Subject: Robot arms for our machining cells

We run machining plants and tend the machines ourselves. Many cells are still loaded by hand, so we want a floor-standing six-axis robot arm, 300 a year. We also repair what we run.

The arm carries 20 kg, gripper included, with its centre up to 150 mm in front of the tool flange and 80 mm beside its axis. Reach is 1,675 mm from the base axis to the wrist centre. The base must swing through at least 300°, and a quarter turn, loaded and at full stretch, may take 1.2 s. It should return to a taught point within ±0.1 mm.

Our smallest loading hatch is 260 mm wide and 150 mm high, and the wrist without gripper has to go through it. Grippers fit ISO 9409-1-50-4-M6. Our floor plates have four M16 threads on a 270 mm square. The hoists in the cells lift 250 kg.

It works two shifts in coolant mist and fine chips, so IP54. The control cabinet comes separately and is fed with three-phase 380 V, 5 kVA. The arm has to meet ISO 10218-1.

Standstill hurts us most. Our own fitters must be able to change any motor in four hours with the arm standing on its plate. After a crash into the end of an axis's travel we want to run again within the shift, with small parts from our store. After a weekend without power the arm must still know its position, and routine upkeep must not lose it.

We understand that you have your own machining, gear cutting, sheet-metal, welding, paint and assembly shops, and regular suppliers for castings, forgings, mouldings, rubber, electronics, bearings and drives.

The designer's answer:

## What 20 kg at full stretch asks of six axes

The shoulder stands 210 mm ahead of the base axis. A 630 mm upper arm, a 155 mm rise at the elbow and an 820 mm forearm give 210 + 630 + √(820² + 155²) = 1,675 mm. The load's centre lies 88 + 150 = 238 mm beyond the wrist centre.

At the shoulder the load alone takes 20 × 9.81 × 1.703 = 334 N·m, and the links add about 540. At the elbow it is 210 plus about 140. J4 and J5 see the load at √(238² + 80²) = 251 mm, J6 at 80 mm.

| Axis | Holds, N·m | Rated / peak, N·m | Motor | Reduction |
|---|---|---|---|---|
| J1 base | 0 | 900 / 1,800 | 2 kW | 33 × 86/24 = 118 |
| J2 shoulder | 870 | 1,100 / 2,700 | 2.5 kW | 136 |
| J3 elbow | 350 | 410 / 1,030 | 1.2 kW | 129 |
| J4 roll | 51 | 67 / 178 | 400 W | 80 |
| J5 pitch | 51 | 64 / 178 | 400 W | 80 |
| J6 flange | 16 | 22 / 66 | 200 W | 50 |

J1 works against inertia: about 140 kg·m², half of it the load. Reaching 150°/s in 0.35 s takes 140 × 2.62 / 0.35 = 1,050 N·m, plus the motor's own rotor.

J5's hard case is J2, J3 and J5 speeding up together in 0.5 s. The load's centre, swung out in line to 1.72 m from J2 and 1.09 m from J3, then feels 9.8 + 4.5 × 1.72 + 5.8 × 1.09 + 10.5 × 0.251 = 26.5 m/s²: 20 × 26.5 × 0.251 = 133 N·m. The load's own inertia and the wrist's mass come on top; 178 − 133 = 45 N·m are left for them.

## Where the arm, motors and cables go

| Choice | Taken | Alternative | Why it loses |
|---|---|---|---|
| Upper arm | one beam on one side | a beam on each side | the second beam must get round the J2 and J3 motors, which come out there |
| J1 motor | beside the axis, with a gear pair | on the axis | it blocks the middle, and the cables would loop round the base |
| Wrist motors | in the fork | at the elbow | saves 3 kg × 9.81 × 0.68 m = 20 N·m on J3, but needs nested shafts down the forearm, and J4's motor and gear on that axis would have to make way |
| J5 gear | loose strain-wave set | housed unit, about 52 mm long | its 107 mm flange does not fit the 106 mm room inside the cheek's rim, and it would widen the wrist by 15.5 mm |

The one-sided arm relies on the main bearings in the J2 and J3 reducers, whose tilting ratings have to be checked against J1's 1,050 N·m at work and 23 kN × 0.109 m = 2,500 in its stop.

## Base and shoulder

The pedestal is grey iron, 258 mm high, drilled for the M16 plate. A hollow cycloidal reducer stands on it. A 48 mm steel pipe passes through the middle and leads the cables, clear of the gear grease.

The turret carries the J1 motor upright and the shoulder in a 286 mm drum. Turret and upper arm are ductile iron, because both take J2's blow of 33 kN. The arm is hollow, with 9 mm sides and a 7 mm outer skin.

J1's bearing carries the whole arm: 870 N·m from J2, 105 kg × 9.81 × 0.21 m = 216, and the turret's own overhang give about 1,130 at rest. It allows 2,450 in motion and 4,900 in a stop. J2's blow puts 33 kN × 0.1345 m = 4,440 on it and the weights 260; the arm's braking force comes on top and has to be worked out. Past 4,900, J2's finger must yield at a lower force over a longer way.

## Stops that bend so that castings survive

J1, J2 and J3 each have a bolted steel finger that meets a lug. Urethane pads take slow touches. From full speed the finger bends and is renewed. Estimates, still to be tested: J1's finger takes 470 J, to which the motor's rotor has yet to be added, at 23 kN over 20 mm, J2's 475 J in 17 mm, J3's 207 J in 16 mm. The fingers are soft steel; a hard one would pass a higher force to the castings.

J4 and J5 must get such stops too: J4's takes some of its ±180°, J5's must stay within the wrist's 232 × 136 mm, and their forces have to be worked out. J3's finger has 4 mm to lift and J2's 10, while their dowels reach 13 mm into them. So the dowels have tapped ends and are drawn out first, through the finger, which then slides out along the arm.

## A wrist that passes a 260 × 150 hatch

The fork measures 184 mm over its cheeks. Gaskets and covers make it 2 × (92 + 0.8 + 23) = 232 mm, and it is 136 mm high. Both motors lie across its root. J5's belt runs in one cheek. J6's runs in the other, to a cross shaft and a mitre pair. Both belts act ahead of the reducers, so their stretch reaches the joints divided by 80 and 50. Pitching J5 also turns J6 a little, which the controller corrects.

The tilting body hangs in two ball bearings, set against each other through a peelable shim. A 60 × 76 × 8 crossed roller bearing carries the flange: 20 × 9.81 × √(0.183² + 0.08²) = 39 N·m at rest and 20 × 26.5 × 0.2 = 106 in J5's hard case, of a static 290.

## Cables that turn with the joints

The main harness twists in the J1 pipe, then crosses shoulder and elbow in two corrugated conduits. The wrist has its own harness, plugged in at the elbow and coiled four turns round the J4 shaft. Over ±180° the coil's radius goes from 51.5 × 4/4.5 = 46 to 51.5 × 4/3.5 = 59 mm, inside a smooth acetal guide. Either harness can be renewed alone.

## Materials and processes at 300 a year

Patterns and simple cutting dies suit this volume. Die-casting tools would not pay for large links.

| Pieces | Material | Process and what it asks |
|---|---|---|
| Pedestal | grey iron | sand cast; 1.2° draft, cored room |
| Turret, upper arm, roll shaft | ductile iron | sand cast; openings that hold the cores |
| Elbow housing, forearm tube, fork, tilting body, wrist covers | A356-T6 | sand cast, heat-treated; machined seats |
| Centre gear, three pinions | 42CrMo4 | hobbed, induction-hardened |
| Cross shaft | 42CrMo4 | turned, ground |
| Stop lug; J1 finger | 42CrMo4; C45 | milled |
| J2 and J3 fingers | S235 | plasma cut, hardened edge milled off |
| Cable pipe, wrist hubs, gear cap, trunnion, lock rings, tool flange, hub spacer, pulley flanges | C45 | turned |
| Pulleys, rear cap | 6061-T6 | turned, milled or drilled |
| Box, battery door, saddles, plug plate | DC01 | laser cut, some folded |
| Connector plate, side cover, motor plates, pinion washer | S235 | laser cut; the connector plate's 4.76 mm lies beyond DC01's standard 3 mm |
| Hatch cover | 5052-H32 | laser cut |
| Gaskets | NBR, one foam | steel-rule die |
| Coil guide | acetal | moulded; 1.8 mm wall |
| Battery board | FR4 | etched |

Bought: servos with brakes and absolute encoders, reducers, bearings, seals, belts, mitre gears, connectors, conduits and screws.

## Building it and repairing it

The J1 reducer goes into the upturned turret, which is lowered over the pipe and bolted from inside the pedestal. J2, arm, elbow, J4 and forearm follow. The wrist is built on a bench and bolted on.

The motors of J1, J2 and J3 draw out with their pinions after two plugs and four screws. For J2 and J3 the arm must be held first, because the brake leaves with the motor: the cell's hoist takes it by a round sling that is to come with the arm and isn't in the model yet. With the upper arm 45° forward and the forearm level, the sling lies round the forearm's waist, 0.5 m ahead of J3 and 0.63 × sin 45° + 0.5 = 0.95 m ahead of J2. It carries at most 350 / 0.5 = 700 N for J3 and 870 / 0.95 = 920 N for J2, which is 94 kg of the hoist's 250. If a dead J2 has stopped leaning back, the arm must hang by the elbow instead, which is still to be tried. The gripper comes off before the motor of J4, J5 or J6 or a wrist belt, as J4's brake leaves with its motor and J5's holds only through its belt. J5's and J6's come out through the cheeks once covers, pulley flange and belt are off, their leads unplugged and four plate screws out. J4's is awkward: a screw in the front end of its shaft clamps the gear's wave generator, and is reached from the front with forearm and roll shaft out. Drawing motor, rear cap and generator out together to the rear is still to be tried; failing that, the generator needs a clamping hub, tightened through the side of the rear cap. Reamed holes across every joint take gauge pins for zeroing.

The battery board has two sockets, so a new cell goes in before the old one leaves.

The elbow's M8 bosses for equipment stand 2 mm above the screws of the hatch beside them. Level with the hatch's seat they would lie 4 mm below those screws, and equipment would need spacers.

## Check against the brief

| Target | Verdict |
|---|---|
| 300 a year | processes chosen for it; not costed |
| 20 kg at 150 / 80 mm | met: every axis holds it within its rated torque |
| Reach 1,675 mm | met |
| Base swing 300° | met: 340° |
| Quarter turn in 1.2 s | met: 90/150 + 0.35 = 0.95 s |
| ±0.1 mm | to be tested; it is ±12 arc seconds at full reach, of which the play of J1's gear pair, 2 × 0.12 / 86 / 33 = 0.000085 rad, alone takes ±9, so points must be approached from one side or the pair meshed closer |
| Hatch 260 × 150 mm | met: 232 × 136 |
| Flange and floor plate | met: four 18 mm holes on a 270 mm square; the flange's rim is 92 mm across and not the standard's 63, so a 63 mm spigot stands 8 mm in front of it, for grippers that are not centred in the 31.5 mm recess |
| 250 kg | met by estimate: 220 kg; to be weighed |
| Two shifts | life to be tested |
| IP54 | to be tested |
| 380 V, 5 kVA | to be tested; motor ratings add up to 6.7 kW, so the controller caps the whole draw at 5 kVA, which slows moves of several axes |
| ISO 10218-1 | brakes and J1 to J3 stops provided; adjustable limits to J1, J2 and J3 must be added, by stops or safety-rated in the controller; to be tested |
| Any motor in four hours | to be tested; J4 is doubtful |
| Running again after a crash | J1 to J3 to be tested, with bolted fingers as spares (J3's, once the elbow is swung clear and the dowels are drawn, slides 114 − 102 = 12 mm along the arm and is out from under the elbow); missed for J4 and J5, which have no stop; J6 has none either, but no cable of the arm crosses it |
| Position kept | met: 2.4 Ah / 0.3 mA = 8,000 h, and a change of cell keeps it; after a new wrist belt that axis must be zeroed with its pins |

Weak spots that stay open:

- J2's peak of 2,700 N·m alone exceeds what J1's bearing allows in motion, so the controller limits J2's acceleration to 130°/s in 0.35 s. The bearing then takes about 1,940 N·m of its 2,450. J3 starting with it in 0.35 s adds 20 × 8.2 × 1.09 × 1.93 = 345 from the load alone, so the limit has to cover both axes.
- J3's short stop lug sees about 105 MPa in bending plus 53 in shear, and would yield as cast, so the A356 castings are ordered in T6: √(105² + 3 × 53²) = 139 MPa of at least 165. S235 has no upper limit of yield, so the order for the finger's plate must set one.
- Sizes and ratings of the two loose gear sets and the crossed roller bearing must be confirmed on their makers' drawings.
- Feeding of the castings is unproven until some are sectioned.

Open points, not yet in the model that follows:

- Release waits for the J4 and J5 stops, the adjustable limits to J1, J2 and J3, the sum for J1's bearing under J2's blow, the trial of hanging the arm by its elbow and the trial on J4's motor, with the clamping hub if that fails.

design.py (build123d, millimetres) builds the pieces and their assembly, and ends with product, the parts list, where each made piece names the folder of its shop programs. Its other words: bodies: what moves as one, the first standing still; joins: how the copies of a body hold; joints: a tree, each at 0 in the pose drawn; couples: gears, screws, belts and cables; cables: drawn only; order: each copy with the way it comes from, and how far; show: about six seconds of the product at work; stands: false if it is held, hung or bolted down; mounted: what a wall, door or bench holds; yearly: how many are made in a year; spec: the ratings, loads, sizes and flows of such a product; drives: what moves each axis; tools: tool points with their payload. Part 1 of 5:

FILE: design.py
"""Six-axis industrial robot arm: 20 kg payload, 1,675 mm reach to the wrist centre."""
import math
from dataclasses import dataclass
from functools import cache
from types import SimpleNamespace as Sizes

from build123d import *


# ---------------------------------------------------------------- axes
SHOULDER_X, SHOULDER_Z = 210, 545  # J2 ahead of J1 and above the floor
UPPER_ARM = 630                    # J2 to J3
LEAN = 22                          # of the upper arm, backward; the forearm is level
ELBOW_RISE = 155                   # J3 up to the forearm's axis
FOREARM = 820                      # from above J3 to the wrist centre
NOSE = 88                          # wrist centre to the flange's face

SHOULDER = Vector(SHOULDER_X, 0, SHOULDER_Z)
ARM_WAY = Vector(-math.sin(math.radians(LEAN)), 0, math.cos(math.radians(LEAN)))
ELBOW = SHOULDER + ARM_WAY * UPPER_ARM
BARREL = ELBOW + Vector(0, 0, ELBOW_RISE)
WRIST = BARREL + Vector(FOREARM, 0, 0)

# ---------------------------------------------------------------- standards
PITCH = {3: 0.5, 4: 0.7, 5: 0.8, 6: 1.0, 8: 1.25, 10: 1.5, 12: 1.75}
PLUG = {8: (1.0, 8), 12: (1.5, 10)}  # DIN 906 taper plugs by thread: pitch, length
CLEAR = {3: 3.4, 4: 4.5, 5: 5.5, 6: 6.6, 8: 9.0, 10: 11.0, 12: 13.5}
HEAD = {3: (5.5, 2.5), 4: (7, 3), 5: (8.5, 4), 6: (10, 5), 8: (13, 6), 10: (16, 8), 12: (18, 10)}  # ISO 4762: head, key
CAPTIVE_WASHER = {4: (9, 0.8)}  # ISO 10673 type N: outside, thickness
KEYWAY = {14: (5, 3, 2.3), 19: (6, 3.5, 2.8), 22: (6, 3.5, 2.8)}  # DIN 6885 by shaft: width, depth in shaft, depth in hub
FIT = 0.04     # a pilot is so much under its H7 bore
CLOSE_FIT = 0.02  # and one that centres a spline of a strain wave gear
PRESS = {85: 0.02, 90: 0.02}  # by a bearing's outer ring: so much smaller is its N7 seat
PIN_PRESS = 0.02  # interference of a pin in the hole that keeps it
BOND = 0.03    # play of a bearing's ring that finds its own place along the axis
END_PLAY = 0.2  # between such a ring and its shoulder
RUN = 0.05     # a side, between the parts of a bought unit
LEAD_IN = 0.5  # chamfer on bores, spigots and shaft ends
EDGE_BREAK = 0.3  # on the other cut edges that a hand meets: the programs cut it, and it is not drawn
SEAL_ANGLE = 20  # of the lead-ins by which O-rings and shaft seals go on
SEAL_SLOPE = math.tan(math.radians(SEAL_ANGLE))
RING_CONE, SEAL_CONE = 3, 1.5  # their length in the seat of an O-ring and of a shaft seal
DRAFT = 1.2    # of the castings
RUBBER = {0.8: 1.0, 1.2: 1.5, 2.7: 4.0}  # a flat gasket's gap, and the sheet that is squeezed into it; the thickest is foam

PX, PY, PZ = Vector(1, 0, 0), Vector(0, 1, 0), Vector(0, 0, 1)


def facing(origin, normal):
    """The plane through origin that looks along normal, with its x along the piece's x (or y, if it looks along x)."""
    return Plane(origin, x_dir=PY if abs(Vector(normal).X) > 0.5 else PX, z_dir=normal)


def seat_of(bearing):
    return bearing[1] - PRESS[bearing[1]]


def journal_of(bearing):
    """k5"""
    return bearing[0] + (0.01 if bearing[0] > 10 else 0.005)


def polar(r, angle):
    return r * math.cos(math.radians(angle)), r * math.sin(math.radians(angle))


def circle_of(d, count, first=0.0):
    return [polar(d / 2, first + 360 * k / count) for k in range(count)]


def corners_of(w, h, x=0.0, y=0.0):
    return [(x + i * w / 2, y + j * h / 2) for i, j in ((1, 1), (-1, 1), (-1, -1), (1, -1))]


@dataclass
class Holes:
    """Like holes that start on a plane and run against its normal. A tapped hole's d and depth are its thread's."""
    on: Plane
    at: list
    d: float
    depth: float
    kind: str = "plain"  # plain, tapped or reamed
    through: bool = False
    sink: tuple = ()     # counterbore: diameter, depth
    fine: float = 0.0    # a pitch that is not the usual one
    flat: bool = False   # a floor without the drill's point

    @property
    def pitch(self):
        return (self.fine or PITCH[self.d]) if self.kind == "tapped" else 0

    @property
    def drill(self):
        if self.kind == "tapped":
            return math.floor((self.d - self.pitch) * 10 + 0.6) / 10
        return self.d - 0.2 * (self.kind == "reamed")

    @property
    def drilled(self):
        """How deep the drill's full diameter goes."""
        extra = {"tapped": 2 * self.pitch, "reamed": 0.5, "plain": 0}[self.kind]
        return self.depth + (0 if self.through or self.flat else extra)

    def seats(self, lift=0.0):
        """Where the heads of the screws bear."""
        return [self.on.location * Pos(x, y, lift - (self.sink[1] if self.sink else 0)) for x, y in self.at]

    def threads(self):
        ends = [[list(self.on.from_local_coords((x, y, z))) for z in (0, -self.depth)] for x, y in self.at]
        return [{"male": False, "d": self.d, "pitch": self.pitch, "from": a, "to": b} for a, b in ends]


def tapped(on, at, size, depth, through=False, sink=()):
    return Holes(on, at, size, depth, "tapped", through, sink)


def port(on, at, size, depth, through=True, sink=()):
    """Threads for taper plugs."""
    return Holes(on, at, size, depth, "tapped", through, sink, PLUG[size][0])


def on_rim(on, r, angle, z=0.0):
    """The plane that looks outward from a round about that plane's normal; its x runs along the axis."""
    return Plane(on.location * Rot(0, 0, angle) * Plane((r, 0, z), x_dir=PZ, z_dir=PX).location)


def zero_hole(on, d=4):
    """One of the two H7 holes across a joint that take the pins of the mastering gauge when the joint stands at 0"""
    return Holes(on, [(0, 0)], d, 5, "reamed", flat=True)


# A pilot centres each bolted link joint, and a diamond pin clocks it. The pin is pressed in with its two lands across the radius, so that
# its hole may lie 0.06 nearer to the pilot or further from it. play: of the head in its H7 hole; land, across: shares of the diameter
DIAMOND = Sizes(play=0.03, land=0.25, across=0.8)
MAIN_DOWEL, HUB_DOWEL_HEAD = (10, 24), 10  # J1's; those of J2 and J3 are as long, and stand so far out of the arm
LINK_DOWEL = (4, 10)  # clocks each bolted joint from J4 to the flange
DOWEL_AT = {1: (-58, 0), 4: (27, 0), 5: (22.5, 0), 6: (21, 0), "dome": (62, 0), "fork": (46, 0)}
DOWEL_SUNK = 2  # those of J5 and J6 sit so much deeper, so that their holes in the hubs' thin floors stay blind


def dowel_hole(on, joint, deeper=0):
    d, length = MAIN_DOWEL if joint == 1 else LINK_DOWEL
    return Holes(on, [DOWEL_AT[joint]], d, length / 2 + 0.5 + deeper, "reamed")


def passing(on, at, size, depth, sink=()):
    """Clearance holes for screws of that size."""
    return Holes(on, at, CLEAR[size], depth, "plain", True, sink)


@dataclass
class Seat:
    """A stepped bore about a plane's normal: (diameter, depth below the plane) for each step, widest first."""
    on: Plane
    steps: list
    cone: float = 0.0  # length of the first step's lead-in, where a seal enters


# ---------------------------------------------------------------- bought drives, all inner sizes
def servo(frame, notch, pilot, circle, bolt, flange, shaft, reach, body, cap, socket, **rest):
    return Sizes(frame=frame, notch=notch, pilot=pilot, bolts=circle_of(circle, 4, 45), bolt=bolt, flange=flange,
                 shaft=shaft, reach=reach, body=body, cap=cap, socket=socket, **rest)


FRAME_130 = dict(frame=130, notch=27, pilot=110, circle=145, bolt=8, flange=13, shaft=22, reach=50, spigot=5, tap=6, ring=(115, 2))
FRAME_80 = dict(frame=80, notch=16, pilot=70, circle=90, bolt=5, flange=9, shaft=19, reach=35, spigot=3, tap=6, ring=(73, 1.5))
FRAME_60 = dict(frame=60, notch=12, pilot=50, circle=70, bolt=4, flange=7, shaft=14, reach=30, spigot=3, tap=5, ring=None)
MOTOR = {
    1: servo(**FRAME_130, body=147, cap=(94, 24), socket=14, watts=2000, grams=9500),
    2: servo(**FRAME_130, body=226, cap=(84, 22), socket=14, watts=2500, grams=13000),
    3: servo(**FRAME_80, body=150, cap=(76, 44), socket=12, watts=1200, grams=4400),
    4: servo(**FRAME_60, body=98, cap=(60, 25), socket=9, watts=400, grams=1700),
    5: servo(**FRAME_60, body=92, cap=(44, 26), socket=0, watts=400, grams=1700),
    6: servo(**FRAME_60, body=76, cap=(44, 26), socket=0, watts=200, grams=1300),
}

# Reducers lie along z, with the output's face at z = 0 and the input toward +z. case and flange: diameter, from, to.
REDUCER = {
    1: Sizes(output=150, length=82, neck=(182, 10, 39), case=(199, 38, 87), rim=185, flange=(250, 62, 74), input=(72, 16, 83), ratio=33, grams=17500),
    2: Sizes(output=170, length=78, case=(204, 5, 78), flange=(256, 5, 20), input=(44, 20, 78), ratio=136, grams=16500),
    3: Sizes(output=140, length=63, case=(164, 5, 63), flange=(200, 5, 26), input=(36, 18, 63), ratio=129, grams=9000),
    4: Sizes(output=66, length=44, case=(86, 2, 48), flange=(107, 36, 48), input=(28, 18, 62), ratio=80, grams=1500),
}
# No housed unit of their torque fits in the wrist, so J5 and J6 have cup-type strain wave component sets of sizes 25 and 20, which lie as the reducers do.
# ring: the circular spline's diameter, from, to; cup: the flexspline's diameter and length; cam: the wave generator's from, to; room: the bore that the cup needs
WAVE_SET = {5: Sizes(ring=(85, 24, 34), spigot=67, cup=(62.5, 32), wall=0.6, boss=40, pilot=20, cam=(21.5, 30.5), room=66, ratio=80, grams=490),
            6: Sizes(ring=(70, 21.5, 29), spigot=54, cup=(50, 28), wall=0.5, boss=32, pilot=16, cam=(19.5, 27.5), room=53, ratio=50, grams=320)}
WAVE = Sizes(boss=3, spigot=3, pilot=2.7, relief=1.5, neck=7.5)  # in both: three heights, the room under the cup's floor, and the shaft inside the cup
CASE_BOLTS = {1: circle_of(233, 9, 20), 2: circle_of(234, 16), 3: circle_of(180, 16),
              4: circle_of(96, 8, 22.5), 5: circle_of(75, 16, 11.25), 6: circle_of(62, 16, 11.25)}
CASE_BOLT = {1: 10, 2: 10, 3: 6, 4: 5, 5: 4, 6: 3}
OUTPUT_BOLTS = {1: circle_of(116, 8, 22.5), 4: circle_of(38, 8, 22.5), 5: circle_of(30, 8, 22.5), 6: circle_of(24, 8, 22.5)}
OUTPUT_BOLT = {1: 12, 4: 6, 5: 6, 6: 5}
OUTPUT_PILOT = 24  # recess in the J4 output
WAVE_HUB = Sizes(bore=18, web=5, way=10, spacer=20)  # J4's wave generator: an end screw, reached through the output, draws it against a spacer on the motor's shaft
CASE_RING = {1: (193, 3, 78.5), 2: (198, 3, 29), 3: (158, 3, 35)}  # O-ring on the case's pilot: bore, cord, z
CARRIER_RING = {1: (136, 3), 2: (160, 2), 3: (131, 2)}  # O-rings in the output's face, outside its screws: bore, cord
CENTRE_RING = {1: (88, 3), 2: (60, 3), 3: (60, 3)}      # and inside them, round the bore by which the grease leaves
GREASE_BORE = 48

# ---------------------------------------------------------------- pedestal
FOOT_HALF, FOOT_FULLNESS, FOOT_HEIGHT = 178, 6, 20
NECK_TOP, NECK_CHAMFER = 258, 3
FLARE = [(18, 176, 6), (48, 147, 4.2), (78, 122, 3), (108, 105, 2.35), (138, 98, 2.1), (168, 95.4, 2),
         (198, 93.7, 2), (228, 92.3, 2), (NECK_TOP, 91, 2)]  # z, half width, fullness
PEDESTAL_ROOM = [(-2, 160, 5), (26, 149, 4.8), (54, 124, 3.6), (82, 104, 2.7), (110, 91, 2.25), (138, 84, 2.05),
                 (166, 81, 2), (194, 79, 2), (222, 74, 2)]
PEDESTAL_WALL = 12
ANCHOR_POCKET = (172, 44, 260, 75)  # along the diagonal: from, radius, to, radius
DUCT_X, DUCT_WIDTH, DUCT_TOP = -184, 100, 124
DUCT_WAY = (64, 56, 78)  # width, height, middle
J1_FACE = NECK_TOP - 4
PIPE = Sizes(d=48, bore=40, flange=76, foot=5, top=404, bolts=circle_of(62, 4, 45), ring=(48, 2), gland=(47.8, 53.2, 1.6), bush=(36.5, 12, 3))
LUG = Sizes(x=82, seat=92, heel=96, tip=118, foot=60, width=14, root=1.524, low=220, high=262, knee=240, bolts=[(-17, 234), (17, 234)])
LUG_PAD = (22, 18, 4)  # urethane, on each flank
DRAIN = Sizes(d=5, r=31, z=238)  # J1's grease leaves under its reducer, by the neck's far side
ANCHORS = Holes(facing((0, 0, FOOT_HEIGHT + 0.3), PZ), corners_of(270, 270), 18, FOOT_HEIGHT + 0.3, through=True)  # for M16
FOOT_DOWELS = Holes(facing((0, 0, 0), -PZ), [(110, 135), (-110, -135)], 12, 12, "reamed")
NECK_SEAT = Seat(facing((0, 0, NECK_TOP), PZ), [(REDUCER[1].output, 4), (PIPE.flange, 4 + PIPE.foot), (PIPE.gland[1], 4 + PIPE.foot + PIPE.gland[2]), (44, 38)])
NECK_EDGE = [(FLARE[-1][1] - NECK_CHAMFER - 1, NECK_TOP + 1), (FLARE[-1][1] + 2, NECK_TOP - NECK_CHAMFER - 2)]
NECK_HOLES = passing(facing((0, 0, J1_FACE), PZ), OUTPUT_BOLTS[1], 12, J1_FACE - PEDESTAL_ROOM[-1][0])
NECK_SPOTS = Sizes(d=22, z=PEDESTAL_ROOM[-1][0] + 2)  # the carrier's screws go in from inside the pedestal
NECK_DOWEL = dowel_hole(NECK_HOLES.on, 1)
DRAIN_PLUG = port(on_rim(Plane.XY, 92, 90, DRAIN.z), [(0, 0)], 12, 12, through=False)
DRAIN_WAYS = [Holes(DRAIN_PLUG.on, [(0, 0)], 8, 92 - DRAIN.r + 3), Holes(facing((0, 0, J1_FACE - PIPE.foot), PZ), [(0, DRAIN.r)], DRAIN.d, J1_FACE - PIPE.foot - DRAIN.z)]
ZERO_ANGLE = {1: 55, 2: -50, 3: 160, 4: -90, 6: 90}
NECK_ZERO = zero_hole(on_rim(Plane.XY, 91.7, ZERO_ANGLE[1], 244))
PIPE_TAPS = tapped(facing((0, 0, J1_FACE - PIPE.foot), PZ), PIPE.bolts, 4, 9)
DUCT_TAPS = tapped(facing((DUCT_X, 0, DUCT_WAY[2]), -PX), corners_of(82, 70), 6, 11)
DUCT_EARTH = tapped(DUCT_TAPS.on, [(-41, -17)], 5, 9)
LUG_TAPS = tapped(facing((LUG.x, 0, 0), PX), LUG.bolts, 10, 17.5)

# ---------------------------------------------------------------- connector box; its frame has z to the rear and y up
BOX = Sizes(width=130, height=162, middle=108, sheet=1.52, bend=1.5, lid=4.76, gasket=1.2, foam=2.7, corner=4)
BOX_FRAME = Plane((DUCT_X - BOX.gasket, 0, BOX.middle), x_dir=-PY, z_dir=-PX)
DUCT_DROP = DUCT_WAY[2] - BOX.middle
GROMMET = Sizes(thick=10, squeeze=1.4)  # seals the box and grips the leads
BOX_BOLTS = [(x, y + DUCT_DROP) for x, y in DUCT_TAPS.at]
PILLARS, PILLAR_LENGTH = corners_of(112, 144), 50  # hold the connector plate
BONDED_SEAL = Sizes(bore=4.5, d=7, thick=1)  # under the screws at both ends of the pillars, which pass the box's walls
BOX_DEPTH = PILLAR_LENGTH + BOX.sheet - BOX.foam
SOCKET = Sizes(levels=(50, -4, -58), cutout=(60, 35), bolts=(83, 32), flange=(93, 43, 4), hood=(73, 29), gasket=0.8, insert=16)  # Han 10B
SOCKET_BOLTS = [at for y in SOCKET.levels for at in corners_of(*SOCKET.bolts, y=y)]
BOARD = Sizes(width=64, height=44, thick=1.6, at=(-25, 37), lift=10, holes=corners_of(56, 36), hole=3.2)
BOARD_POSTS = [(x + BOARD.at[0], y + BOARD.at[1]) for x, y in BOARD.holes]
BOARD_SOCKETS = [(25, 7), (25, -9), (-1, 15)]  # two batteries, facing the door; the encoders
STANDOFF_D, CLINCH_NUT = 4.2, Sizes(shank=5.4, d=7.9, height=2)
BATTERY = Sizes(d=14.5, length=50, drop=3, centre=13.25, band=1.2, clip=12, floor=2, mouth=12)  # and its spring clip
DOOR = Sizes(size=(96, 44), window=(70, 34), bolts=[(-42, 0), (42, 0)], sheet=3.04, clip=(0, 5))  # the battery comes out on it
DOOR_FRAME = facing((-BOX.width / 2, 28, 26), -PX)
EARTH_STUD = Sizes(at=(46, -30), d=5, length=16, nut=(8, 4.7), lugs=(235, 290))  # lugs: the ways of its two terminals
LOCK_WASHER = Sizes(bore=5.3, d=10, thick=0.6)  # DIN 6798 A, on every earth terminal, drawn pressed flat
EARTH_BOND = (-DUCT_EARTH.at[0][0], DUCT_DROP - DUCT_EARTH.at[0][1])
# Steel rings in the duct gasket's holes take the load of the earth screw and the box's screws, on faces that are left bare
BOX_SPACER = Sizes(bore=6.1, d=12, at=[*BOX_BOLTS, EARTH_BOND])
SADDLE = Sizes(gap=28, rise=28, sheet=1.21, bend=1.5, width=12, length=56, bolts=[(-22.5, 0), (22.5, 0)])
CONDUIT = Sizes(d=28.5, bore=23)  # corrugated, size 23
P_CLIP = Sizes(band=2, width=12, foot=1.6, screw=14)
LEAD_CLIP, COIL_CLIP = 13, 15  # their bores: each 0.5 under what it grips
POWER_LEAD = {1: (9, 12.6, 0), 2: (9, -12.6, 0), 3: (7, 5.6, 5.7), 4: (5.5, -5.8, -5.8), 5: (5.5, 2.85, 0), 6: (5.5, -2.85, 0)}  # diameter, place in the harness
ENCODER_LEAD = {1: (4.5, 0, 10.5), 2: (4.5, 0, -10.5), 3: (4.5, -5.2, 5.2), 4: (4.5, 5.2, -5.2), 5: (4.5, 0, 4.3), 6: (4.5, 0, -4.3)}
EARTH_LEAD = Sizes(d=4, entry=(24, -33), in_pipe=(9.5, -9.5), in_conduit=(8.2, -1))

# ---------------------------------------------------------------- turret
DECK = Sizes(r=133, low=322, skirt=324, top=383, corner_x=-116, edge=5, room_r=121, room_low=352, room_top=371, pad=398)
J1_GEARS = Sizes(module=2, pinion=24, wheel=86, low=349, face=14, backlash=0.12, angle=120)
J1_MOTOR_AT = polar(J1_GEARS.module * (J1_GEARS.pinion + J1_GEARS.wheel) / 2, J1_GEARS.angle)
MOTOR_PAD, PIPE_BOSS = 134, 88
GEAR_FOOT, GEAR_HUB, GEAR_BORE, GEAR_SPIGOT = 346, 377, 52, 58
GEAR_BOLTS = circle_of(77, 6)
BEARING_6812, BEARING_6813, BEARING_6018, BEARING_6002 = (60, 78, 10), (65, 85, 10), (90, 140, 24), (15, 32, 9)
BEARING_6814, BEARING_6805, BEARING_6802, BEARING_686, CROSSED_ROLLER = (70, 90, 10), (25, 37, 7), (15, 24, 5), (6, 13, 5), (60, 76, 8)
PIPE_SEAL, ROLL_SEAL, FLANGE_SEAL, CROSS_SEAL = (48, 62, 8), (110, 140, 12), (70, 85, 7), (20, 28, 7)
LIP_STEP = {PIPE_SEAL: 1.8, ROLL_SEAL: 3, FLANGE_SEAL: 2, CROSS_SEAL: 1.2}  # DIN 3760: what the shaft's cone rises under the lip, a side
WALL_Y, WALL_THICK = -74, 30
WALL_FEET = [(-26, DECK.top - 4), (120, DECK.low + 3)]  # where its rear and front edges leave the deck
DRUM = Sizes(r=143, back=30, wall=11, ring=-42, motor=105, tower_bore=104, tower_room=116, lip=8,
             room_r=129, boss=24)  # the tower is cored square, up to the bosses of the motor's screws
WEB = Sizes(thick=16, far_x=52)  # the far rib and the web under the drum
WALL_POCKET = Sizes(at=(63, 430), d=56, depth=23)
J2_FACE = -90
# Lugs on the walls of J2 and J3: angle, radius from and to, length, height, corner
J2_LUGS = [(-79, 130, 143, 40, 23, 1.5), (186, 130, 143, 40, 23, 1.5), (-27, 131, 142, 20, 8, 1.5)]  # two stops and a boss
DOG = Sizes(r=138, foot=(72, 24, 20), bolts=[(-26, 0), (26, 0)], root=18, tip=11, fillet=6.5, knee=60, height=74, nose=(20, 38))
DOG_BOSS = Sizes(x=5 - DOG.r, size=(DOG.foot[1] + 14, DOG.foot[0] + 8), height=26)
WALL_FACE = facing(SHOULDER + PY * WALL_Y, -PY)
J2_SEAT_DEPTH = J2_FACE + REDUCER[2].flange[2] - WALL_Y
J2_SEAT = Seat(WALL_FACE.offset(-J2_SEAT_DEPTH), [(REDUCER[2].case[0], DRUM.ring - WALL_Y - J2_SEAT_DEPTH + 2)], RING_CONE)
SPOT_FACE = {n: REDUCER[n].flange[0] + 2 for n in (1, 2, 3)}
J2_CASE_TAPS = tapped(J2_SEAT.on, CASE_BOLTS[2], 10, 17.5)
J2_MOTOR_FACE = facing(SHOULDER + PY * DRUM.motor, PY)
J2_MOTOR_SEAT = Seat(J2_MOTOR_FACE, [(MOTOR[2].pilot, DRUM.lip + 4)])
J2_MOTOR_TAPS = tapped(J2_MOTOR_FACE, MOTOR[2].bolts, 8, 15)
J1_MOTOR_FACE = facing((*J1_MOTOR_AT, DECK.pad), PZ)
J1_MOTOR_SEAT = Seat(J1_MOTOR_FACE, [(MOTOR[1].pilot, 7)])
J1_MOTOR_TAPS = tapped(J1_MOTOR_FACE, MOTOR[1].bolts, 8, 14)
DECK_UNDERSIDE = facing((0, 0, DECK.low), -PZ)
J1_SEAT_Z = J1_FACE + REDUCER[1].flange[2]
J1_SEAT = Seat(facing((0, 0, J1_SEAT_Z), -PZ), [(REDUCER[1].case[0], DECK.room_low - J1_SEAT_Z + 2)], RING_CONE)
J1_CASE_TAPS = tapped(J1_SEAT.on, CASE_BOLTS[1], 10, 15.5)
GEAR_BEARING_SEAT = Seat(facing((0, 0, GEAR_HUB - BEARING_6812[2]), -PZ), [(BEARING_6812[1] + BOND, BEARING_6812[2] + 1), (72, 13)])
PIPE_SEAL_SEAT = Seat(facing((0, 0, DECK.pad), PZ), [(PIPE_SEAL[1], 10)], SEAL_CONE)
DECK_SIDE_TAPS = tapped(facing((0, -DECK.r, 0), -PY), corners_of(85, 30, -58, 349), 6, 8)  # for the user's cable bracket
DECK_PLUG = port(facing((0, 0, DECK.top), PZ), [(-103, -5)], 12, DECK.top - DECK.room_top)
DOG_TAPS = tapped(DECK_UNDERSIDE, [(-DOG.r, y) for y, _ in DOG.bolts], 10, 17.5)
DRUM_BACK = facing(SHOULDER + PY * DRUM.back, PY)
DRUM_SADDLES = [Plane(DRUM_BACK.location * Rot(0, 0, -angle) * Pos(105, 0)) for angle in (180, 162)]  # for the leads, for the conduit
DRUM_SADDLE_TAPS = [tapped(on, SADDLE.bolts, 4, 7) for on in DRUM_SADDLES]
DRUM_PLUGS = port(DRUM_BACK, [(0, -105), (0, 105)], 12, DRUM.wall)
RIB_Y = DRUM.back - 2
TURRET_CLIPS = [facing((48, 92, DECK.top), PZ), Plane((95, RIB_Y, 438), x_dir=-PZ, z_dir=PY)]  # hold the leads of J1 and of J2
TURRET_CLIP_TAPS = [tapped(on, [(P_CLIP.screw, 0)], 4, 8) for on in TURRET_CLIPS]
TURRET_EARTH = tapped(facing((80, RIB_Y, 408), PY), [(0, 0)], 5, 10)
WALL_TAPS = [tapped(WALL_FACE, [polar(135.5, -14)], 4, 7),
             tapped(facing((52, WALL_Y + WALL_POCKET.depth, 413), -PY), [(0, 0)], 8, WALL_THICK - WALL_POCKET.depth, through=True)]
TURRET_ZEROS = [zero_hole(on_rim(Plane.XY, DECK.r, ZERO_ANGLE[1], 334)), zero_hole(on_rim(WALL_FACE, DRUM.r, ZERO_ANGLE[2], -8))]

PINION_BACKLASH = 0.08
# Input pinions lie along z with the motor's flange at z = 0
PINION = {2: Sizes(hub=38, top=-8, neck=-57, stem=23, module=1.5, teeth=18, face=20, tip=-137, screw=100),
          3: Sizes(hub=32, top=-6, neck=-41, stem=19, module=1.25, teeth=18, face=16, tip=-91, screw=70)}
KEYWAY_RELIEF = Sizes(width=4, depth=3.5)  # a groove at the floor of their bores, in which the keyway runs out

# ---------------------------------------------------------------- upper arm: x from J2 to J3, z outward from its inner face
ARM_Y = -102
ARM = Sizes(low_r=106, high_r=83, rise=(69, 4), edge=25, side=9, skin=7, boss_r=104, boss=15)  # rise: at J2, degrees
ARM_LOW_CUT = [(-120, 32), (95, 76)]
ARM_HIGH_CUT = [(550, 107), (635, 92), (720, 50)]
J3_FACE = -105
HUB = {2: Sizes(x=0, face=ARM_Y - J2_FACE, floor=5, opening=93, spot=172, first=40, large=(12, 72), small=(10, 69, 47), dowel=10, outlet=(19, 76), tap=(13, -71)),
       3: Sizes(x=UPPER_ARM, face=ARM_Y - J3_FACE, floor=20, opening=71, spot=140, first=56, large=(10, 59), small=(8, 54, 41), dowel=8, outlet=(15, 166), tap=(41, 116))}
HUB_PLATEAU = (545, 28)  # from x, height
HUB_BEVEL = 2.5  # a cast dish in the plateau, in whose slope the J3 spot-face runs out
ARM_FRAME = Plane(SHOULDER + PY * ARM_Y, x_dir=ARM_WAY, z_dir=-PY)
ARM_INSIDE = facing((0, 0, 0), -PZ)
ARM_OUTSIDE = Plane((0, 0, ARM.rise[0])).rotated((0, -ARM.rise[1], 0))
ARM_TAPS_X, ARM_TAPS_Y = (240, 326, 412), (-30, 30)  # for the user's brackets, in line through both faces

# The stops of J2 and J3 are dogs on the arm's inner face, whose fingers point at the joint's axis and meet a lug 1 degree past each end of the range.
# A pad cushions a slow touch. From full speed with 20 kg the mild-steel finger bends, its head staying on the lug's flat, and the dog is then renewed:
# J2 has 345 J in links and rotor and gains 130 J by gravity, and stops in 17 mm at 33 kN; J3 has 150 J and 57 J, and stops in 16 mm at 17 kN.
# Each finger then still reaches 10 mm or more past its lug's edge, and lets go only beyond twice that energy.
# A dog's frame has its origin on the axis, x along the finger and z away from the arm. neck, root: x, width; bolts, dowels: from the middle
ARM_DOG = {2: Sizes(angle=-4, tip=131, head=24.5, neck=(149, 18.5), root=(194, 35), foot=(32, 118), bolts=25, dowels=45),
           3: Sizes(angle=172.8, tip=102, head=17, neck=(120, 13), root=(173, 29), foot=(26, 100), bolts=18, dowels=37)}
DOG_PLATE = Sizes(thick=15.88, nose=7, flank=14, seat=2, rib=14, sink=(14, 8.6), dowel=(12, 26))  # flank: degrees, at which the head lies flat on a lug
DOG_SLIP = 0.1  # the dowels are tight in the arm; the dog, which is renewed after a blow, slips over them
DOG_PAD = (6, 15, 2)  # urethane, on each flank
DOG_FRAME = {n: Plane((HUB[n].x, 0, -DOG_PLATE.seat), x_dir=polar(1, dog.angle), z_dir=-PZ) for n, dog in ARM_DOG.items()}


def on_foot(n, *offsets):
    dog = ARM_DOG[n]
    return [(dog.root[0] + dog.foot[0] / 2, y) for offset in offsets for y in sorted({-offset, offset})]


ARM_DOG_TAPS = [tapped(on, on_foot(n, ARM_DOG[n].bolts), 8, 15) for n, on in DOG_FRAME.items()]
ARM_DOG_DOWELS = [Holes(on, on_foot(n, ARM_DOG[n].dowels), DOG_PLATE.dowel[0] - PIN_PRESS, DOG_PLATE.dowel[1] / 2 + 0.5, "reamed") for n, on in DOG_FRAME.items()]
# The two conduits meet in an elbow that lies beyond the J4 motor's swing
CONDUIT_ELBOW = Sizes(d=35, lift=30, leg=30, foot=(24, 58, 4), bolts=[(0, -23), (0, 23)])
CONDUIT_FRAME = facing((272, -10, 0), -PZ)
CONDUIT_TAPS = tapped(CONDUIT_FRAME, CONDUIT_ELBOW.bolts, 5, ARM.skin, through=True)
ARM_EARTH = tapped(facing((280, 42, 0), -PZ), [(0, 0)], 5, ARM.skin, through=True)
ARM_ZEROS = [zero_hole(on_rim(Plane((HUB[n].x, 0, 0)), r - 0.2, ZERO_ANGLE[n] - 90 - LEAN, 11)) for n, r in ((2, ARM.low_r), (3, ARM.high_r))]


def arm_face_at(x):
    return ARM.rise[0] + x * math.tan(math.radians(ARM.rise[1]))


PLATE_TAPS = [tapped(facing((x, 0, arm_face_at(x)), PZ), [(0, y) for y in ARM_TAPS_Y], 4, ARM.skin + 0.2, through=True) for x in ARM_TAPS_X]
BRACKET_SPOTS = [(x, y) for x in ARM_TAPS_X for y in ARM_TAPS_Y]
INNER_TAPS = tapped(ARM_INSIDE, BRACKET_SPOTS, 4, ARM.skin, through=True)


def hub_bolts(n):
    """Three groups of two large and three small screws, and a dowel between two groups."""
    h = HUB[n]
    groups = [h.first + 120 * k for k in range(3)]
    large = [polar(h.large[1], a + side) for a in groups for side in (-30, 30)]
    small = [polar(r, a + side) for a in groups for r, side in ((h.small[1], 0), (h.small[2], -21), (h.small[2], 21))]
    return large, small, [polar(h.small[2], h.first - 60)]


def hub_holes(n):
    h, (large, small, dowel) = HUB[n], hub_bolts(n)
    floor, thick = facing((h.x, 0, h.floor), PZ), h.floor - h.face
    return passing(floor, large, h.large[0], thick), passing(floor, small, h.small[0], thick), Holes(floor, dowel, h.dowel, thick, "reamed", True)


HUB_PILOT = {n: Seat(facing((HUB[n].x, 0, HUB[n].face - 3), -PZ), [(REDUCER[n].output, 3)]) for n in HUB}
HUB_PLUGS = [port(facing((h.x, 0, h.floor), PZ), [polar(*h.outlet)], 8, h.floor - h.face) for h in HUB.values()]  # the grease leaves here, past the reducer
HUB_TAPS = [tapped(facing((h.x, 0, h.floor), PZ), [polar(*h.tap)], 4, 7) for h in HUB.values()]

# ---------------------------------------------------------------- elbow housing: x along the forearm, origin above J3
HOUSING = Sizes(r=80, wall=8, rear=-112, neck_r=63, shoulder=-108, collar=98, collar_r=86, front=150,
                drum_r=114, near=-80, far=6, ring=-56, web=(-91, 97), motor=32, tower=86, top=87)
RIBS, RIB_SPAN, RIB_R = (-65, 85), 114, 8
HATCH = Sizes(x=31, length=82, width=62, opening=(58, 36), z=81, sheet=1.52, gasket=0.8)
HATCH_BOLTS = [(x, y) for x in (-35, 0, 35) for y in (-25, 25)]
J3_LUGS = [(94, 102, 124, 36, 17, 4), (-15.5, 101.5, 111.5, 32, 17, 1.5)]
J4_FACE = HOUSING.rear + REDUCER[4].flange[1]
ROLL_BEARING_X = 102
J3_WALL = facing((0, HOUSING.near, -ELBOW_RISE), -PY)
J3_SEAT_DEPTH = J3_FACE + REDUCER[3].flange[2] - HOUSING.near
J3_SEAT = Seat(J3_WALL.offset(-J3_SEAT_DEPTH), [(REDUCER[3].case[0], HOUSING.ring - HOUSING.near - J3_SEAT_DEPTH + 2)], RING_CONE)
J3_CASE_TAPS = tapped(J3_SEAT.on, CASE_BOLTS[3], 6, 14)
J3_MOTOR_FACE = facing((0, HOUSING.motor, -ELBOW_RISE), PY)
J3_MOTOR_SEAT = Seat(J3_MOTOR_FACE, [(MOTOR[3].pilot, HOUSING.motor - HOUSING.far + HOUSING.wall + 1)])
J3_MOTOR_TAPS = tapped(J3_MOTOR_FACE, MOTOR[3].bolts, 5, 13)
REAR_FACE = facing((HOUSING.rear, 0, 0), -PX)
REAR_WALL = 22
J4_SEAT = Seat(REAR_FACE, [(REDUCER[4].case[0], REAR_WALL + 2)])
J4_CASE_TAPS = tapped(REAR_FACE, CASE_BOLTS[4], 5, 13)
ROLL_SEAT = Seat(facing((HOUSING.front, 0, 0), PX), [(BEARING_6018[1] + BOND, HOUSING.front - HOUSING.collar + 6)], SEAL_CONE)  # bored through: the outer ring floats
RIB_TAPS = tapped(facing((0, 0, HOUSING.top), PZ), [(x, y) for x in RIBS for y in (-RIB_SPAN / 2, RIB_SPAN / 2)], 8, 14)
HATCH_FACE = facing((HATCH.x, 0, HATCH.z), PZ)
HATCH_TAPS = tapped(HATCH_FACE, HATCH_BOLTS, 3, 7)
WEB_TAPS = tapped(J3_WALL, [(-65, 120), (70, 120), (-59, 91)], 4, 6)
# The wrist's four leads cross J4 as a coil in a greased sleeve, clipped at both ends, inside a plastic guide. At +-180 degrees its radius goes
# from 45.8 to 58.9, which leaves 2 over the shaft and 0.4 under the guide, and its pitch is 16.4 at the least
COIL = Sizes(x=-66, r=51.5, turns=4, pitch=18.5, sleeve=15.5)
COIL_END = COIL.x + COIL.turns * COIL.pitch
GUIDE = Sizes(d=139.5, wall=1.8, floor=2.2, corner=8, draft=0.6, front=COIL_END + 14, notch=(-86, -54, -42, 12), bolts=circle_of(98, 4))  # notch: x from, to, z from, to
GUIDE_TAPS = tapped(REAR_FACE, GUIDE.bolts, 4, REAR_WALL, through=True, sink=(CLEAR[4], 12))
SIDE_COVER = Sizes(x=-36, y=90, z=-10, length=120, width=82, opening=(100, 60), sheet=4.76, post=25)  # carries the coil's standing end
SIDE_BOLTS = [(x, y) for x in (-54, 0, 54) for y in (-35.5, 35.5)]
SIDE_FACE = facing((SIDE_COVER.x, SIDE_COVER.y, SIDE_COVER.z), PY)
SIDE_TAPS = tapped(SIDE_FACE, SIDE_BOLTS, 4, 8)
SIDE_DEPTH = 33  # of the opening, to where it has met the barrel's bore all round
WRIST_SOCKET = Sizes(at=[(COIL.x - SIDE_COVER.x + 44 * k, 14) for k in (0, 1)], hole=21, flange=28, thick=3, bolts=circle_of(32, 4, 45), gasket=0.8,
                     d=23, pitch=1, thread=(8, 17), rear=8)  # M23
WRIST_PLUG = Sizes(d=26, nut=(7, 23), lift=36, length=50)
J3_PLUGS = port(facing((0, HOUSING.far, -ELBOW_RISE), PY), [(0, 75), (75, 0)], 8, HOUSING.wall)
SADDLE_PAD = Sizes(angle=188, r=119, width=40, length=74)  # on the drum's rim, nearer to the arm than the J4 motor
PAD_FRAME = Plane(facing((0, 0, -ELBOW_RISE), -PY).location * Rot(0, 0, SADDLE_PAD.angle))
ELBOW_SADDLES = [Plane(on_rim(PAD_FRAME, SADDLE_PAD.r, 0).location * Rot(0, DRAFT, 0) * Pos(42, y)) for y in (-9, 9)]  # for the conduit, for the leads
ELBOW_SADDLE_TAPS = [tapped(on, SADDLE.bolts, 4, 7) for on in ELBOW_SADDLES]
ELBOW_EARTH = tapped(facing((-72, HOUSING.far, 40 - ELBOW_RISE), PY), [(0, 0)], 5, 10)
ALONG_X = facing((0, 0, 0), PX)
ELBOW_ZEROS = [zero_hole(on_rim(J3_WALL, HOUSING.drum_r - 1.3, ZERO_ANGLE[3], -10)), zero_hole(on_rim(ALONG_X, HOUSING.collar_r, ZERO_ANGLE[4], HOUSING.front - 10))]
CAP = Sizes(d=124, length=39.5, bore=60, sink=(9.5, 6))
CAP_X = HOUSING.rear - 0.5 - CAP.length

# ---------------------------------------------------------------- forearm, in the elbow's frame
CIRCLIP = Sizes(groove=86.5, width=3.15, thick=3, d=102, gap=12)  # DIN 471 90x3, behind the roll shaft's bearing
ROLL = Sizes(d=72, bore=60, foot=12, seat=50, hub=ROLL_BEARING_X - 8.5, flange=151, face=161, spigot=100, window=(57, 56, 26))  # window: x, length, width
DOME_BOLTS = circle_of(150, 10)
FORK_REAR = -243  # from the wrist centre
TUBE = Sizes(front=FOREARM + FORK_REAR, front_r=57, spigot=66, bolts=circle_of(96, 8, 22.5))
DOME_RIM = 171  # where the tube's flange steps down to the dome
DOME = [(DOME_RIM + 1, 85), (198, 72), (222, 51), (250, 43.5)]   # x, radius
FRONT_FLARE = [(535, 40.5), (557, 45), (TUBE.front - 4, TUBE.front_r)]
TUBE_ROOM = [(47, ROLL.face - 1), (47, 200), (40, 226), (36, 254), (34, 542), (27, 564), (27, TUBE.front + 5)]
DOME_HOLES = passing(facing((205, 0, 0), PX), DOME_BOLTS, 6, 205 - ROLL.face, sink=(13, 18))
TUBE_HOLES = passing(facing((TUBE.front - 9, 0, 0), -PX), TUBE.bolts, 5, 9)
TUBE_POCKET = 10.5  # cast round each screw's head

# ---------------------------------------------------------------- wrist: origin at its centre, x along the forearm
CHEEK = Sizes(rear=-150, rear_r=67, front_r=59, inner=52, floor=68, seam=92, rim=6, edge=9, boss_r=5.5, pad=51, pad_r=48)
# The bridge is dished, and flows into both cheeks. Its sections: y, radius at the rear, x and radius in front
BRIDGE = [(0, 61, -114, 49), (24, 61.8, -114.5, 49.5), (41, 63.8, -117.5, 52.5), (51, 65.5, -121, 58), (58, 66.3, -122, 63), (64, 66.5, -122, 64.5)]
MOTOR_ROOM = [(0, 55, -114, 43), (28, 56.2, -115, 44), (56, 59.5, -120, 49)]
ROOM_SIDE = MOTOR_ROOM[-1][0]
BULB = [(FORK_REAR, TUBE.front_r), (-200, 68), (-158, 59)]  # x, radius
COVER = Sizes(gasket=0.8, height=23, edge=20, wall=5, seat=8, notch=7.6, panel=(-133, 32, -16, 21), panel_depth=1.2)
BELT_CENTRES = {5: 172.5, 6: 110}  # belts 465-5M and 340-5M
SIDE = {5: 1, 6: -1}
WINDOW = (-204, -78.5, 66, 8)  # from, to, height, corner
MOTOR_PLATE = Sizes(sheet=4.76, tab=(-4, 30, 88), slots=corners_of(19, 75, 12.5), travel=3)
# The wrist's motors have flying leads, whose plugs lie under the near cover
LEAD_PLUG = Sizes(size=14, length=27, places={(5, 0): -8.5, (5, 1): 8.5, (6, 0): 22.5, (6, 1): -22.5})
PLUG_PLATE = Sizes(x=-172, bar=(59, 16), stem=(8, 92), slot=(3, 6), bolts=[(0, -41), (0, 41)], sheet=1.52)
PULLEY = Sizes(teeth=24, d=37.06, groove=(3.2, 2.1), flange=44, hub=24, start=87, end=99, belt=(9, 1.7))  # HTD 5M
PULLEY_CLAMP = Sizes(rim=1.5, boss=22, thick=4, pilot=0.6)  # a pulley's outer flange, whose boss spans the bore under the end screw
PULLEY_COLLAR = (18, 1.5)  # bears on the shaft's shoulder or the bearing's inner ring; the keyway cuts right through it
PULLEY_FOOT = {"motor": CHEEK.floor + 3, "driven": 83.5}
J5_FACE, J6_FACE = 45, 63  # where the flexsplines lie on their hubs
TILT = Sizes(r=42, half=47, hub_r=38, side=50, nose_r=46.5, nose=73, room=42, wall_y=22, boss=(22, 8, 55))
TILT_COLLAR = [(40, 6), (51, 24), (51, 31), (TILT.nose_r, 35)]  # radius, x
NOSE_RING = Sizes(r=45.8, length=4)  # round the flange's seal
TAIL = Sizes(r=62, height=60, wall=7, room=58)  # fills the fork behind the hub, and ends short of the bridge so that J5 can turn
FACE_SEAL = (74, 89, 4)  # stretched over the hub
TRUNNION = Sizes(pilot=-33, bearing=-54, collar=69, end=-78, boss=40, bore=28, bolts=circle_of(51, 6, 30))
# The tilting body hangs in two ball bearings, whose outer rings sit on lips in the cheeks. The collars of pitch hub and trunnion
# set them against each other, through a shim that is peeled until their play is gone. collar, flange, lip: diameter, thickness
PITCH_HUB = Sizes(foot=38, bearing=53, collar=(74, 1.2))
PIVOT_SHIM = Sizes(d=70, thick=0.5)
GEAR_CAP = Sizes(flange=(105, 8), lip=(22, 1), notch=24, bolts=[polar(49, a) for a in range(15, 360, 30) if a not in (45, 315)])  # notch: round two of the cover's bosses
# J6 runs in a slim crossed roller bearing: a nut clamps it on the output hub, and a ring in the nose, both with threadlocker. relief, slot: width, depth
OUTPUT_HUB = Sizes(face=70, bearing=51, collar=(64, 1.5))
LOCK_NUT, LOCK_RING = Sizes(d=68, length=5.5), Sizes(d=80, bore=71, length=6.5)
LOCK = Sizes(pitch=1, proud=0.5, relief=(2, 0.8), slots=6, slot=(3.2, 1.5))  # proud: of what clamps or is clamped, over the faces beside it
MITRE = Sizes(module=1.5, teeth=20, face=7, back=28, hub=24, bore=10, pin=24, backlash=0.15)
FLANGE = Sizes(d=92, rim=6, skirt=9, spigot=(63, 8), recess=(31.5, 6), circle=50, bolts=circle_of(42, 8, 22.5))  # ISO 9409-1-50-4-M6


def cover_notches():
    """Eight screws, a rim's width inside the cheek's edge: x, y, and the way out to the edge."""
    slope = (CHEEK.rear_r - CHEEK.front_r) / CHEEK.rear
    rear, front = polar(CHEEK.rear_r - CHEEK.rim, 126), polar(CHEEK.front_r - CHEEK.rim, 48)
    upper = [(CHEEK.rear + rear[0], rear[1], 126), *((x, CHEEK.front_r - CHEEK.rim + slope * x, 87) for x in (-108, -40)), (*front, 48)]
    return [(x, side * y, side * angle) for x, y, angle in upper for side in (1, -1)]


def cover_bolts():
    return [(x, y) for x, y, _ in cover_notches()]


def cheek_face(n, y):
    """The plane across the fork at y on the side of that joint's belt, looking outward."""
    return facing((0, SIDE[n] * y, 0), PY * SIDE[n])


FORK_FACE = facing((FORK_REAR, 0, 0), -PX)
FORK_PILOT = Seat(FORK_FACE, [(TUBE.spigot, 5)])
FORK_TAPS = tapped(FORK_FACE, TUBE.bolts, 5, 13)
FORK_DOWEL = dowel_hole(FORK_FACE, "fork")
FORK_ZERO = zero_hole(facing((0, CHEEK.floor - 4, -CHEEK.front_r), -PZ))
PLUG_PLATE_TAPS = tapped(cheek_face(6, CHEEK.floor), [(PLUG_PLATE.x, y) for _, y in PLUG_PLATE.bolts], 4, 7.5)
COVER_TAPS = {n: tapped(cheek_face(n, CHEEK.seam), cover_bolts(), 4, 9) for n in SIDE}
PLATE_SEAT_TAPS = {n: tapped(cheek_face(n, CHEEK.floor), [(x - BELT_CENTRES[n], y) for x, y in MOTOR_PLATE.slots], 4, CHEEK.floor - ROOM_SIDE + 2) for n in SIDE}
CHEEK_DEPTH = CHEEK.floor - CHEEK.pad + 1
CHEEK_SEAT = {5: Seat(cheek_face(5, CHEEK.floor), [(seat_of(BEARING_6814), CHEEK.floor - PITCH_HUB.bearing)]),
              6: Seat(cheek_face(6, CHEEK.floor), [(seat_of(BEARING_6813), CHEEK.floor + TRUNNION.bearing)])}
CHEEK_HOLE = {5: 72, 6: 76}  # as cored
LIP_HOLE = 80  # behind each seat
GEAR_CAP_TAPS = tapped(cheek_face(5, CHEEK.floor), GEAR_CAP.bolts, 4, 9.5)
FORK_PLUG = port(facing((-134, -20, 62), PZ), [(0, 0)], 8, 15, sink=(14, 5))
TILT_J5_SEAT = Seat(facing((0, TILT.side, 0), PY), [(BEARING_6814[0], TILT.side - PITCH_HUB.foot)])
TILT_BORE = Seat(facing((0, -TILT.side, 0), -PY), [(TILT.room, TILT.side + TILT.wall_y)])
TILT_J5_HOLES = tapped(facing((0, PITCH_HUB.foot, 0), PY), OUTPUT_BOLTS[5], OUTPUT_BOLT[5], PITCH_HUB.foot - TILT.wall_y, through=True)
TILT_TAPS = tapped(TILT_BORE.on, TRUNNION.bolts, 4, 14)
J6_SEAT_X, ROLLER_FRONT = J6_FACE - WAVE_SET[6].ring[2], OUTPUT_HUB.bearing + CROSSED_ROLLER[2]
NOSE_STEPS = [(FLANGE_SEAL[1], TILT.nose - FLANGE_SEAL[2]), (LOCK_RING.d, ROLLER_FRONT - LOCK.proud), (CROSSED_ROLLER[1], OUTPUT_HUB.bearing),
              (WAVE_SET[6].ring[0], J6_SEAT_X), (BEARING_6805[1] + BOND, MITRE.back), (34, 7)]  # diameter, x of its floor; the mitre gear passes the last
NOSE_SEAT = Seat(facing((TILT.nose, 0, 0), PX), [(d, TILT.nose - x) for d, x in NOSE_STEPS], SEAL_CONE)
NOSE_RELIEF = (LOCK_RING.d + 0.4, NOSE_STEPS[1][1], NOSE_STEPS[1][1] + LOCK.relief[0])  # of the lock ring's thread: diameter, from, to
J6_CASE_TAPS = tapped(facing((J6_SEAT_X, 0, 0), PX), CASE_BOLTS[6], CASE_BOLT[6], 9.5)

TILT_PLUGS = [port(facing(way * TILT.r, way), [(0, 0)], 8, TILT.r - TILT.room / 2 + 1) for way in (PZ, -PZ)]  # grease in and out
TILT_DOWEL = dowel_hole(TILT_J5_HOLES.on, 5, DOWEL_SUNK)
TILT_DATUM = Holes(TILT_J5_HOLES.on, [(0, 0)], 12, TILT_J5_HOLES.depth, "reamed", True)  # both sides are bored true to it
TILT_ZEROS = [zero_hole(facing((TILT.boss[0], 0, -TILT.boss[2]), -PZ)), zero_hole(on_rim(ALONG_X, TILT.nose_r, ZERO_ANGLE[6], 43), 3)]
ZERO_SPOT = Holes(TILT_ZEROS[1].on, [(0, 0)], 7, 0.6, flat=True)
NOSE_SPOT = Sizes(on=facing((44, -TILT.nose_r, -6), -PY), d=9, depth=2)


# ================================================================ features that many pieces share
def disc(d, z0, z1, on=Plane.XY, at=((0, 0),), mode=Mode.ADD, taper=0.0):
    with BuildSketch(on.offset(z0)) as outline:
        with Locations(*at):
            Circle(d / 2)
    extrude(outline.sketch, z1 - z0, taper=taper, mode=mode)


def block(w, h, z0, z1, on=Plane.XY, at=((0, 0),), r=0.0, mode=Mode.ADD, taper=0.0):
    with BuildSketch(on.offset(z0)) as outline:
        with Locations(*at):
            RectangleRounded(w, h, r) if r else Rectangle(w, h)
    extrude(outline.sketch, z1 - z0, taper=taper, mode=mode)


def prism(face, z0, z1, on=Plane.XY, mode=Mode.ADD, taper=0.0):
    with BuildSketch(on.offset(z0)) as outline:
        add(face)
    extrude(outline.sketch, z1 - z0, taper=taper, mode=mode)


def polygon(points):
    """The face within these corners, looking up."""
    area = sum(a[0] * b[1] - b[0] * a[1] for a, b in zip(points, [*points[1:], points[0]]))
    return Face(Wire.make_polygon([Vector(*p) for p in (points if area > 0 else points[::-1])]))


def turned(profile, on=Plane.XY, mode=Mode.ADD):
    """Revolves a closed list of (radius, z) about the plane's normal."""
    section = Plane(on.origin, x_dir=on.x_dir, z_dir=-on.y_dir).location * polygon(profile)
    revolve(section, Axis(on.origin, on.z_dir), mode=mode)


def eased(profile, size=LEAD_IN):
    """The profile, counter-clockwise, with a chamfer on each square outside corner."""
    out = []
    for a, b, c in zip([profile[-1], *profile], profile, [*profile[1:], profile[0]]):
        into, away = Vector(*b) - Vector(*a), Vector(*c) - Vector(*b)
        if b[0] > 0 and into.normalized().cross(away.normalized()).Z > 0.99:
            cut = min(size, into.length / 3, away.length / 3)
            out += [tuple(Vector(*b) + way.normalized() * step)[:2] for way, step in ((into, -cut), (away, cut))]
        else:
            out.append(b)
    return out


def coned(profile, corner, step):
    """The profile with a seal's lead-in, that rises by step, in place of that square corner."""
    k = profile.index(corner)
    ways = [(Vector(*p) - Vector(*corner)).normalized() for p in (profile[k - 1], profile[(k + 1) % len(profile)])]
    return [*profile[:k], *((corner[0] + way.X * step, corner[1] + way.Y * step / SEAL_SLOPE) for way in ways), *profile[k + 1:]]


def stepped(outside, inside=()):
    """The section of a turned piece. outside, inside: z, diameter, z, diameter, ... z, rising."""
    def run(steps):
        return [(d / 2, z) for k in range(1, len(steps), 2) for d, z in ((steps[k], steps[k - 1]), (steps[k], steps[k + 1]))]
    return run(outside) + run(inside or (outside[0], 0, outside[-1]))[::-1]


def groove(floor, z0, z1):
    """A shallow groove round the z axis, down to that diameter."""
    turned(stepped((z0, floor + 5, z1), (z0, floor, z1)), mode=Mode.SUBTRACT)


def drill(*patterns):
    for h in patterns:
        r, top = h.drill / 2, 1 if h.through else 0.2
        side = [(h.d / 2, top), (h.d / 2, -h.depth - 0.5 * h.through)]
        if h.sink:
            side[:1] = [(h.sink[0] / 2, top), (h.sink[0] / 2, -h.sink[1]), (h.d / 2, -h.sink[1])]
        if not h.through:
            side += [(r, -h.depth)] * (r < h.d / 2) + [(r, -h.drilled)] * (h.drilled > h.depth)
        point = 0 if h.through or h.flat else r / math.tan(math.radians(70))
        cutter = Solid.revolve(Plane.XZ.location * polygon([(0, top), *side, (0, side[-1][1] - point)]), 360, Axis.Z)
        add([h.on.location * Pos(x, y) * cutter for x, y in h.at], mode=Mode.SUBTRACT)


def bore(*seats):
    """Cuts stepped bores, with a lead-in at the mouth of each step."""
    for seat in seats:
        side, top = [], 0
        for d, depth in seat.steps:
            wide, long = (seat.cone * SEAL_SLOPE, seat.cone) if seat.cone and not top else (LEAD_IN, LEAD_IN)
            side += [(d / 2 + wide, -top), (d / 2, -top - long), (d / 2, -depth)]
            top = depth
        turned([(0, 0.3), (side[0][0], 0.3), *side, (0, -top)], seat.on, Mode.SUBTRACT)


def oval(x0, r0, x1, r1):
    """Two circles on the x axis and the tangents between them."""
    a = 90 - math.degrees(math.asin((r0 - r1) / (x1 - x0)))
    p, q, r, s = (Vector(x) + Vector(*polar(size, turn)) for x, size, turn in (((x0, 0), r0, a), ((x0, 0), r0, -a), ((x1, 0), r1, -a), ((x1, 0), r1, a)))
    return Face(Wire([Edge.make_three_point_arc(p, (x0 - r0, 0), q), Edge.make_line(q, r),
                      Edge.make_three_point_arc(r, (x1 + r1, 0), s), Edge.make_line(s, p)]))


def touching(point, centre, r, side):
    """Where the tangent from a point touches a circle."""
    way = math.degrees(math.atan2(point[1] - centre[1], point[0] - centre[0]) + side * math.acos(r / math.dist(point, centre)))
    return centre[0] + polar(r, way)[0], centre[1] + polar(r, way)[1]


def lugs(on, rows):
    """Drafted lugs round an axis, on a wall."""
    for angle, r0, r1, length, height, corner in rows:
        block(r1 - r0, length, -1, height, Plane(on.location * Rot(0, 0, angle)), [((r0 + r1) / 2, 0)], r=corner, taper=DRAFT)


def half_tooth(module, teeth, r, backlash):
    """Half the angle, in degrees, that an involute tooth of 20 degrees covers at the radius r."""
    base = module * teeth / 2 * math.cos(math.radians(20))
    involute = lambda a: math.tan(a) - a
    return math.degrees((math.pi / 2 - backlash / module) / teeth + involute(math.radians(20)) - involute(math.acos(min(base / r, 1))))


def gear_outline(module, teeth, backlash, tip=1.0):
    """A spur gear with a tooth on +x."""
    pitch = module * teeth / 2
    root, top = pitch - 1.25 * module, pitch + tip * module
    radii = [root + 0.3 * module + (top - root - 0.3 * module) * k / 5 for k in range(6)]
    foot = half_tooth(module, teeth, radii[0], backlash) + math.degrees(0.22 * module / root)
    edges = []
    for k in range(teeth):
        mid, nxt = 360 * k / teeth, 360 * (k + 1) / teeth
        up, down = ([Vector(*polar(r, mid + side * half_tooth(module, teeth, r, backlash))) for r in radii] for side in (-1, 1))
        edges += [Edge.make_line(polar(root, mid - foot), up[0]), Edge.make_spline(up),
                  Edge.make_three_point_arc(up[-1], polar(top, mid), down[-1]), Edge.make_spline(down[::-1]),
                  Edge.make_line(down[0], polar(root, mid + foot)), Edge.make_line(polar(root, mid + foot), polar(root, nxt - foot))]
    return Face(Wire(edges))


def cut_teeth(module, teeth, backlash, z0, z1):
    with BuildSketch(Plane.XY.offset(z0)) as gaps:
        Circle(module * (teeth + 6) / 2)
        add(gear_outline(module, teeth, backlash, tip=1.1), mode=Mode.SUBTRACT)
    extrude(gaps.sketch, z1 - z0, mode=Mode.SUBTRACT)


def hub_keyway(shaft, z0, z1):
    width, _, depth = KEYWAY[shaft]
    block(shaft / 2 + depth, width, z0, z1, at=[((shaft / 2 + depth) / 2, 0)], mode=Mode.SUBTRACT)


def key_seat(shaft, z, length):
    """The pocket for a round-ended key, on the +x side of a shaft along z."""
    width, depth, _ = KEYWAY[shaft]
    with BuildSketch(Plane((shaft / 2 - depth, 0, z), x_dir=PZ, z_dir=PX)) as slot:
        SlotOverall(length, width)
    extrude(slot.sketch, depth + 1, mode=Mode.SUBTRACT)


# ================================================================ base
def rounded_square(z, half, fullness):
    """A section of the pedestal: a circle at a fullness of 2, nearly square at 6."""
    def point(angle):
        x, y = polar(1, angle)
        return Vector(x, y) * (half / (abs(x) ** fullness + abs(y) ** fullness) ** (1 / fullness)) + PZ * z
    return Face(Wire([Edge.make_spline([point(start + 7.5 * k) for k in range(13)], parameters=list(range(13)),
                                       tangents=[Vector(*polar(1, start + turn)) for turn in (90, 180)]) for start in range(0, 360, 90)]))


def anchor_pockets(grow, z0, taper):
    x0, r0, x1, r1 = ANCHOR_POCKET
    for angle in range(45, 360, 90):
        prism(oval(x0, r0 + grow, x1, r1 + grow), z0, 150, Plane.XY.rotated((0, 0, angle)), Mode.SUBTRACT, taper)


@cache
def pedestal_skin():
    with BuildPart() as part:
        loft([rounded_square(*row) for row in FLARE])
        loft([rounded_square(0, FOOT_HALF + 0.6, FOOT_FULLNESS), rounded_square(FOOT_HEIGHT, FOOT_HALF, FOOT_FULLNESS)])
        anchor_pockets(0, FOOT_HEIGHT + 0.3, -DRAFT)
        with BuildSketch(facing((DUCT_X, 0, 0), PX)) as duct:
            Trapezoid(DUCT_WIDTH + 5, DUCT_TOP, 90 - DRAFT, align=(Align.CENTER, Align.MIN))
            fillet(duct.vertices().group_by(Axis.Y)[-1], 7)
        extrude(amount=130)
    return part.part


@cache
def pedestal_room():
    with BuildPart() as part:
        loft([rounded_square(*row) for row in PEDESTAL_ROOM])
        anchor_pockets(PEDESTAL_WALL, -5, -DRAFT)
        block(*DUCT_WAY[:2], -1, 130, facing((DUCT_X, 0, DUCT_WAY[2]), PX), r=12)
    return part.part


PEDESTAL_HOLES = [ANCHORS, FOOT_DOWELS, NECK_HOLES, NECK_DOWEL, NECK_ZERO, PIPE_TAPS, DUCT_TAPS, DUCT_EARTH, LUG_TAPS, DRAIN_PLUG, *DRAIN_WAYS]


def make_pedestal():
    with BuildPart() as part:
        add(pedestal_skin())
        add(pedestal_room(), mode=Mode.SUBTRACT)
        bore(NECK_SEAT)
        turned([*NECK_EDGE, (NECK_EDGE[1][0], NECK_EDGE[0][1])], mode=Mode.SUBTRACT)
        with BuildSketch(facing((LUG.x, 0, LUG.low + 25), PX)):  # the stop lug's groove
            RectangleRounded(LUG.foot + 0.1, 60, 5)
        extrude(amount=15, mode=Mode.SUBTRACT)
        disc(NECK_SPOTS.d, NECK_SPOTS.z - 3, NECK_SPOTS.z, at=NECK_HOLES.at, mode=Mode.SUBTRACT)
        drill(*PEDESTAL_HOLES)
    return part.part


LUG_OUTLINE = [(LUG.x, LUG.low), (LUG.heel, LUG.low), (LUG.tip, LUG.knee), (LUG.tip, LUG.high), (LUG.x, LUG.high)]
LUG_HOLES = passing(facing((LUG.seat, 0, 0), PX), LUG.bolts, 10, LUG.seat - LUG.x)
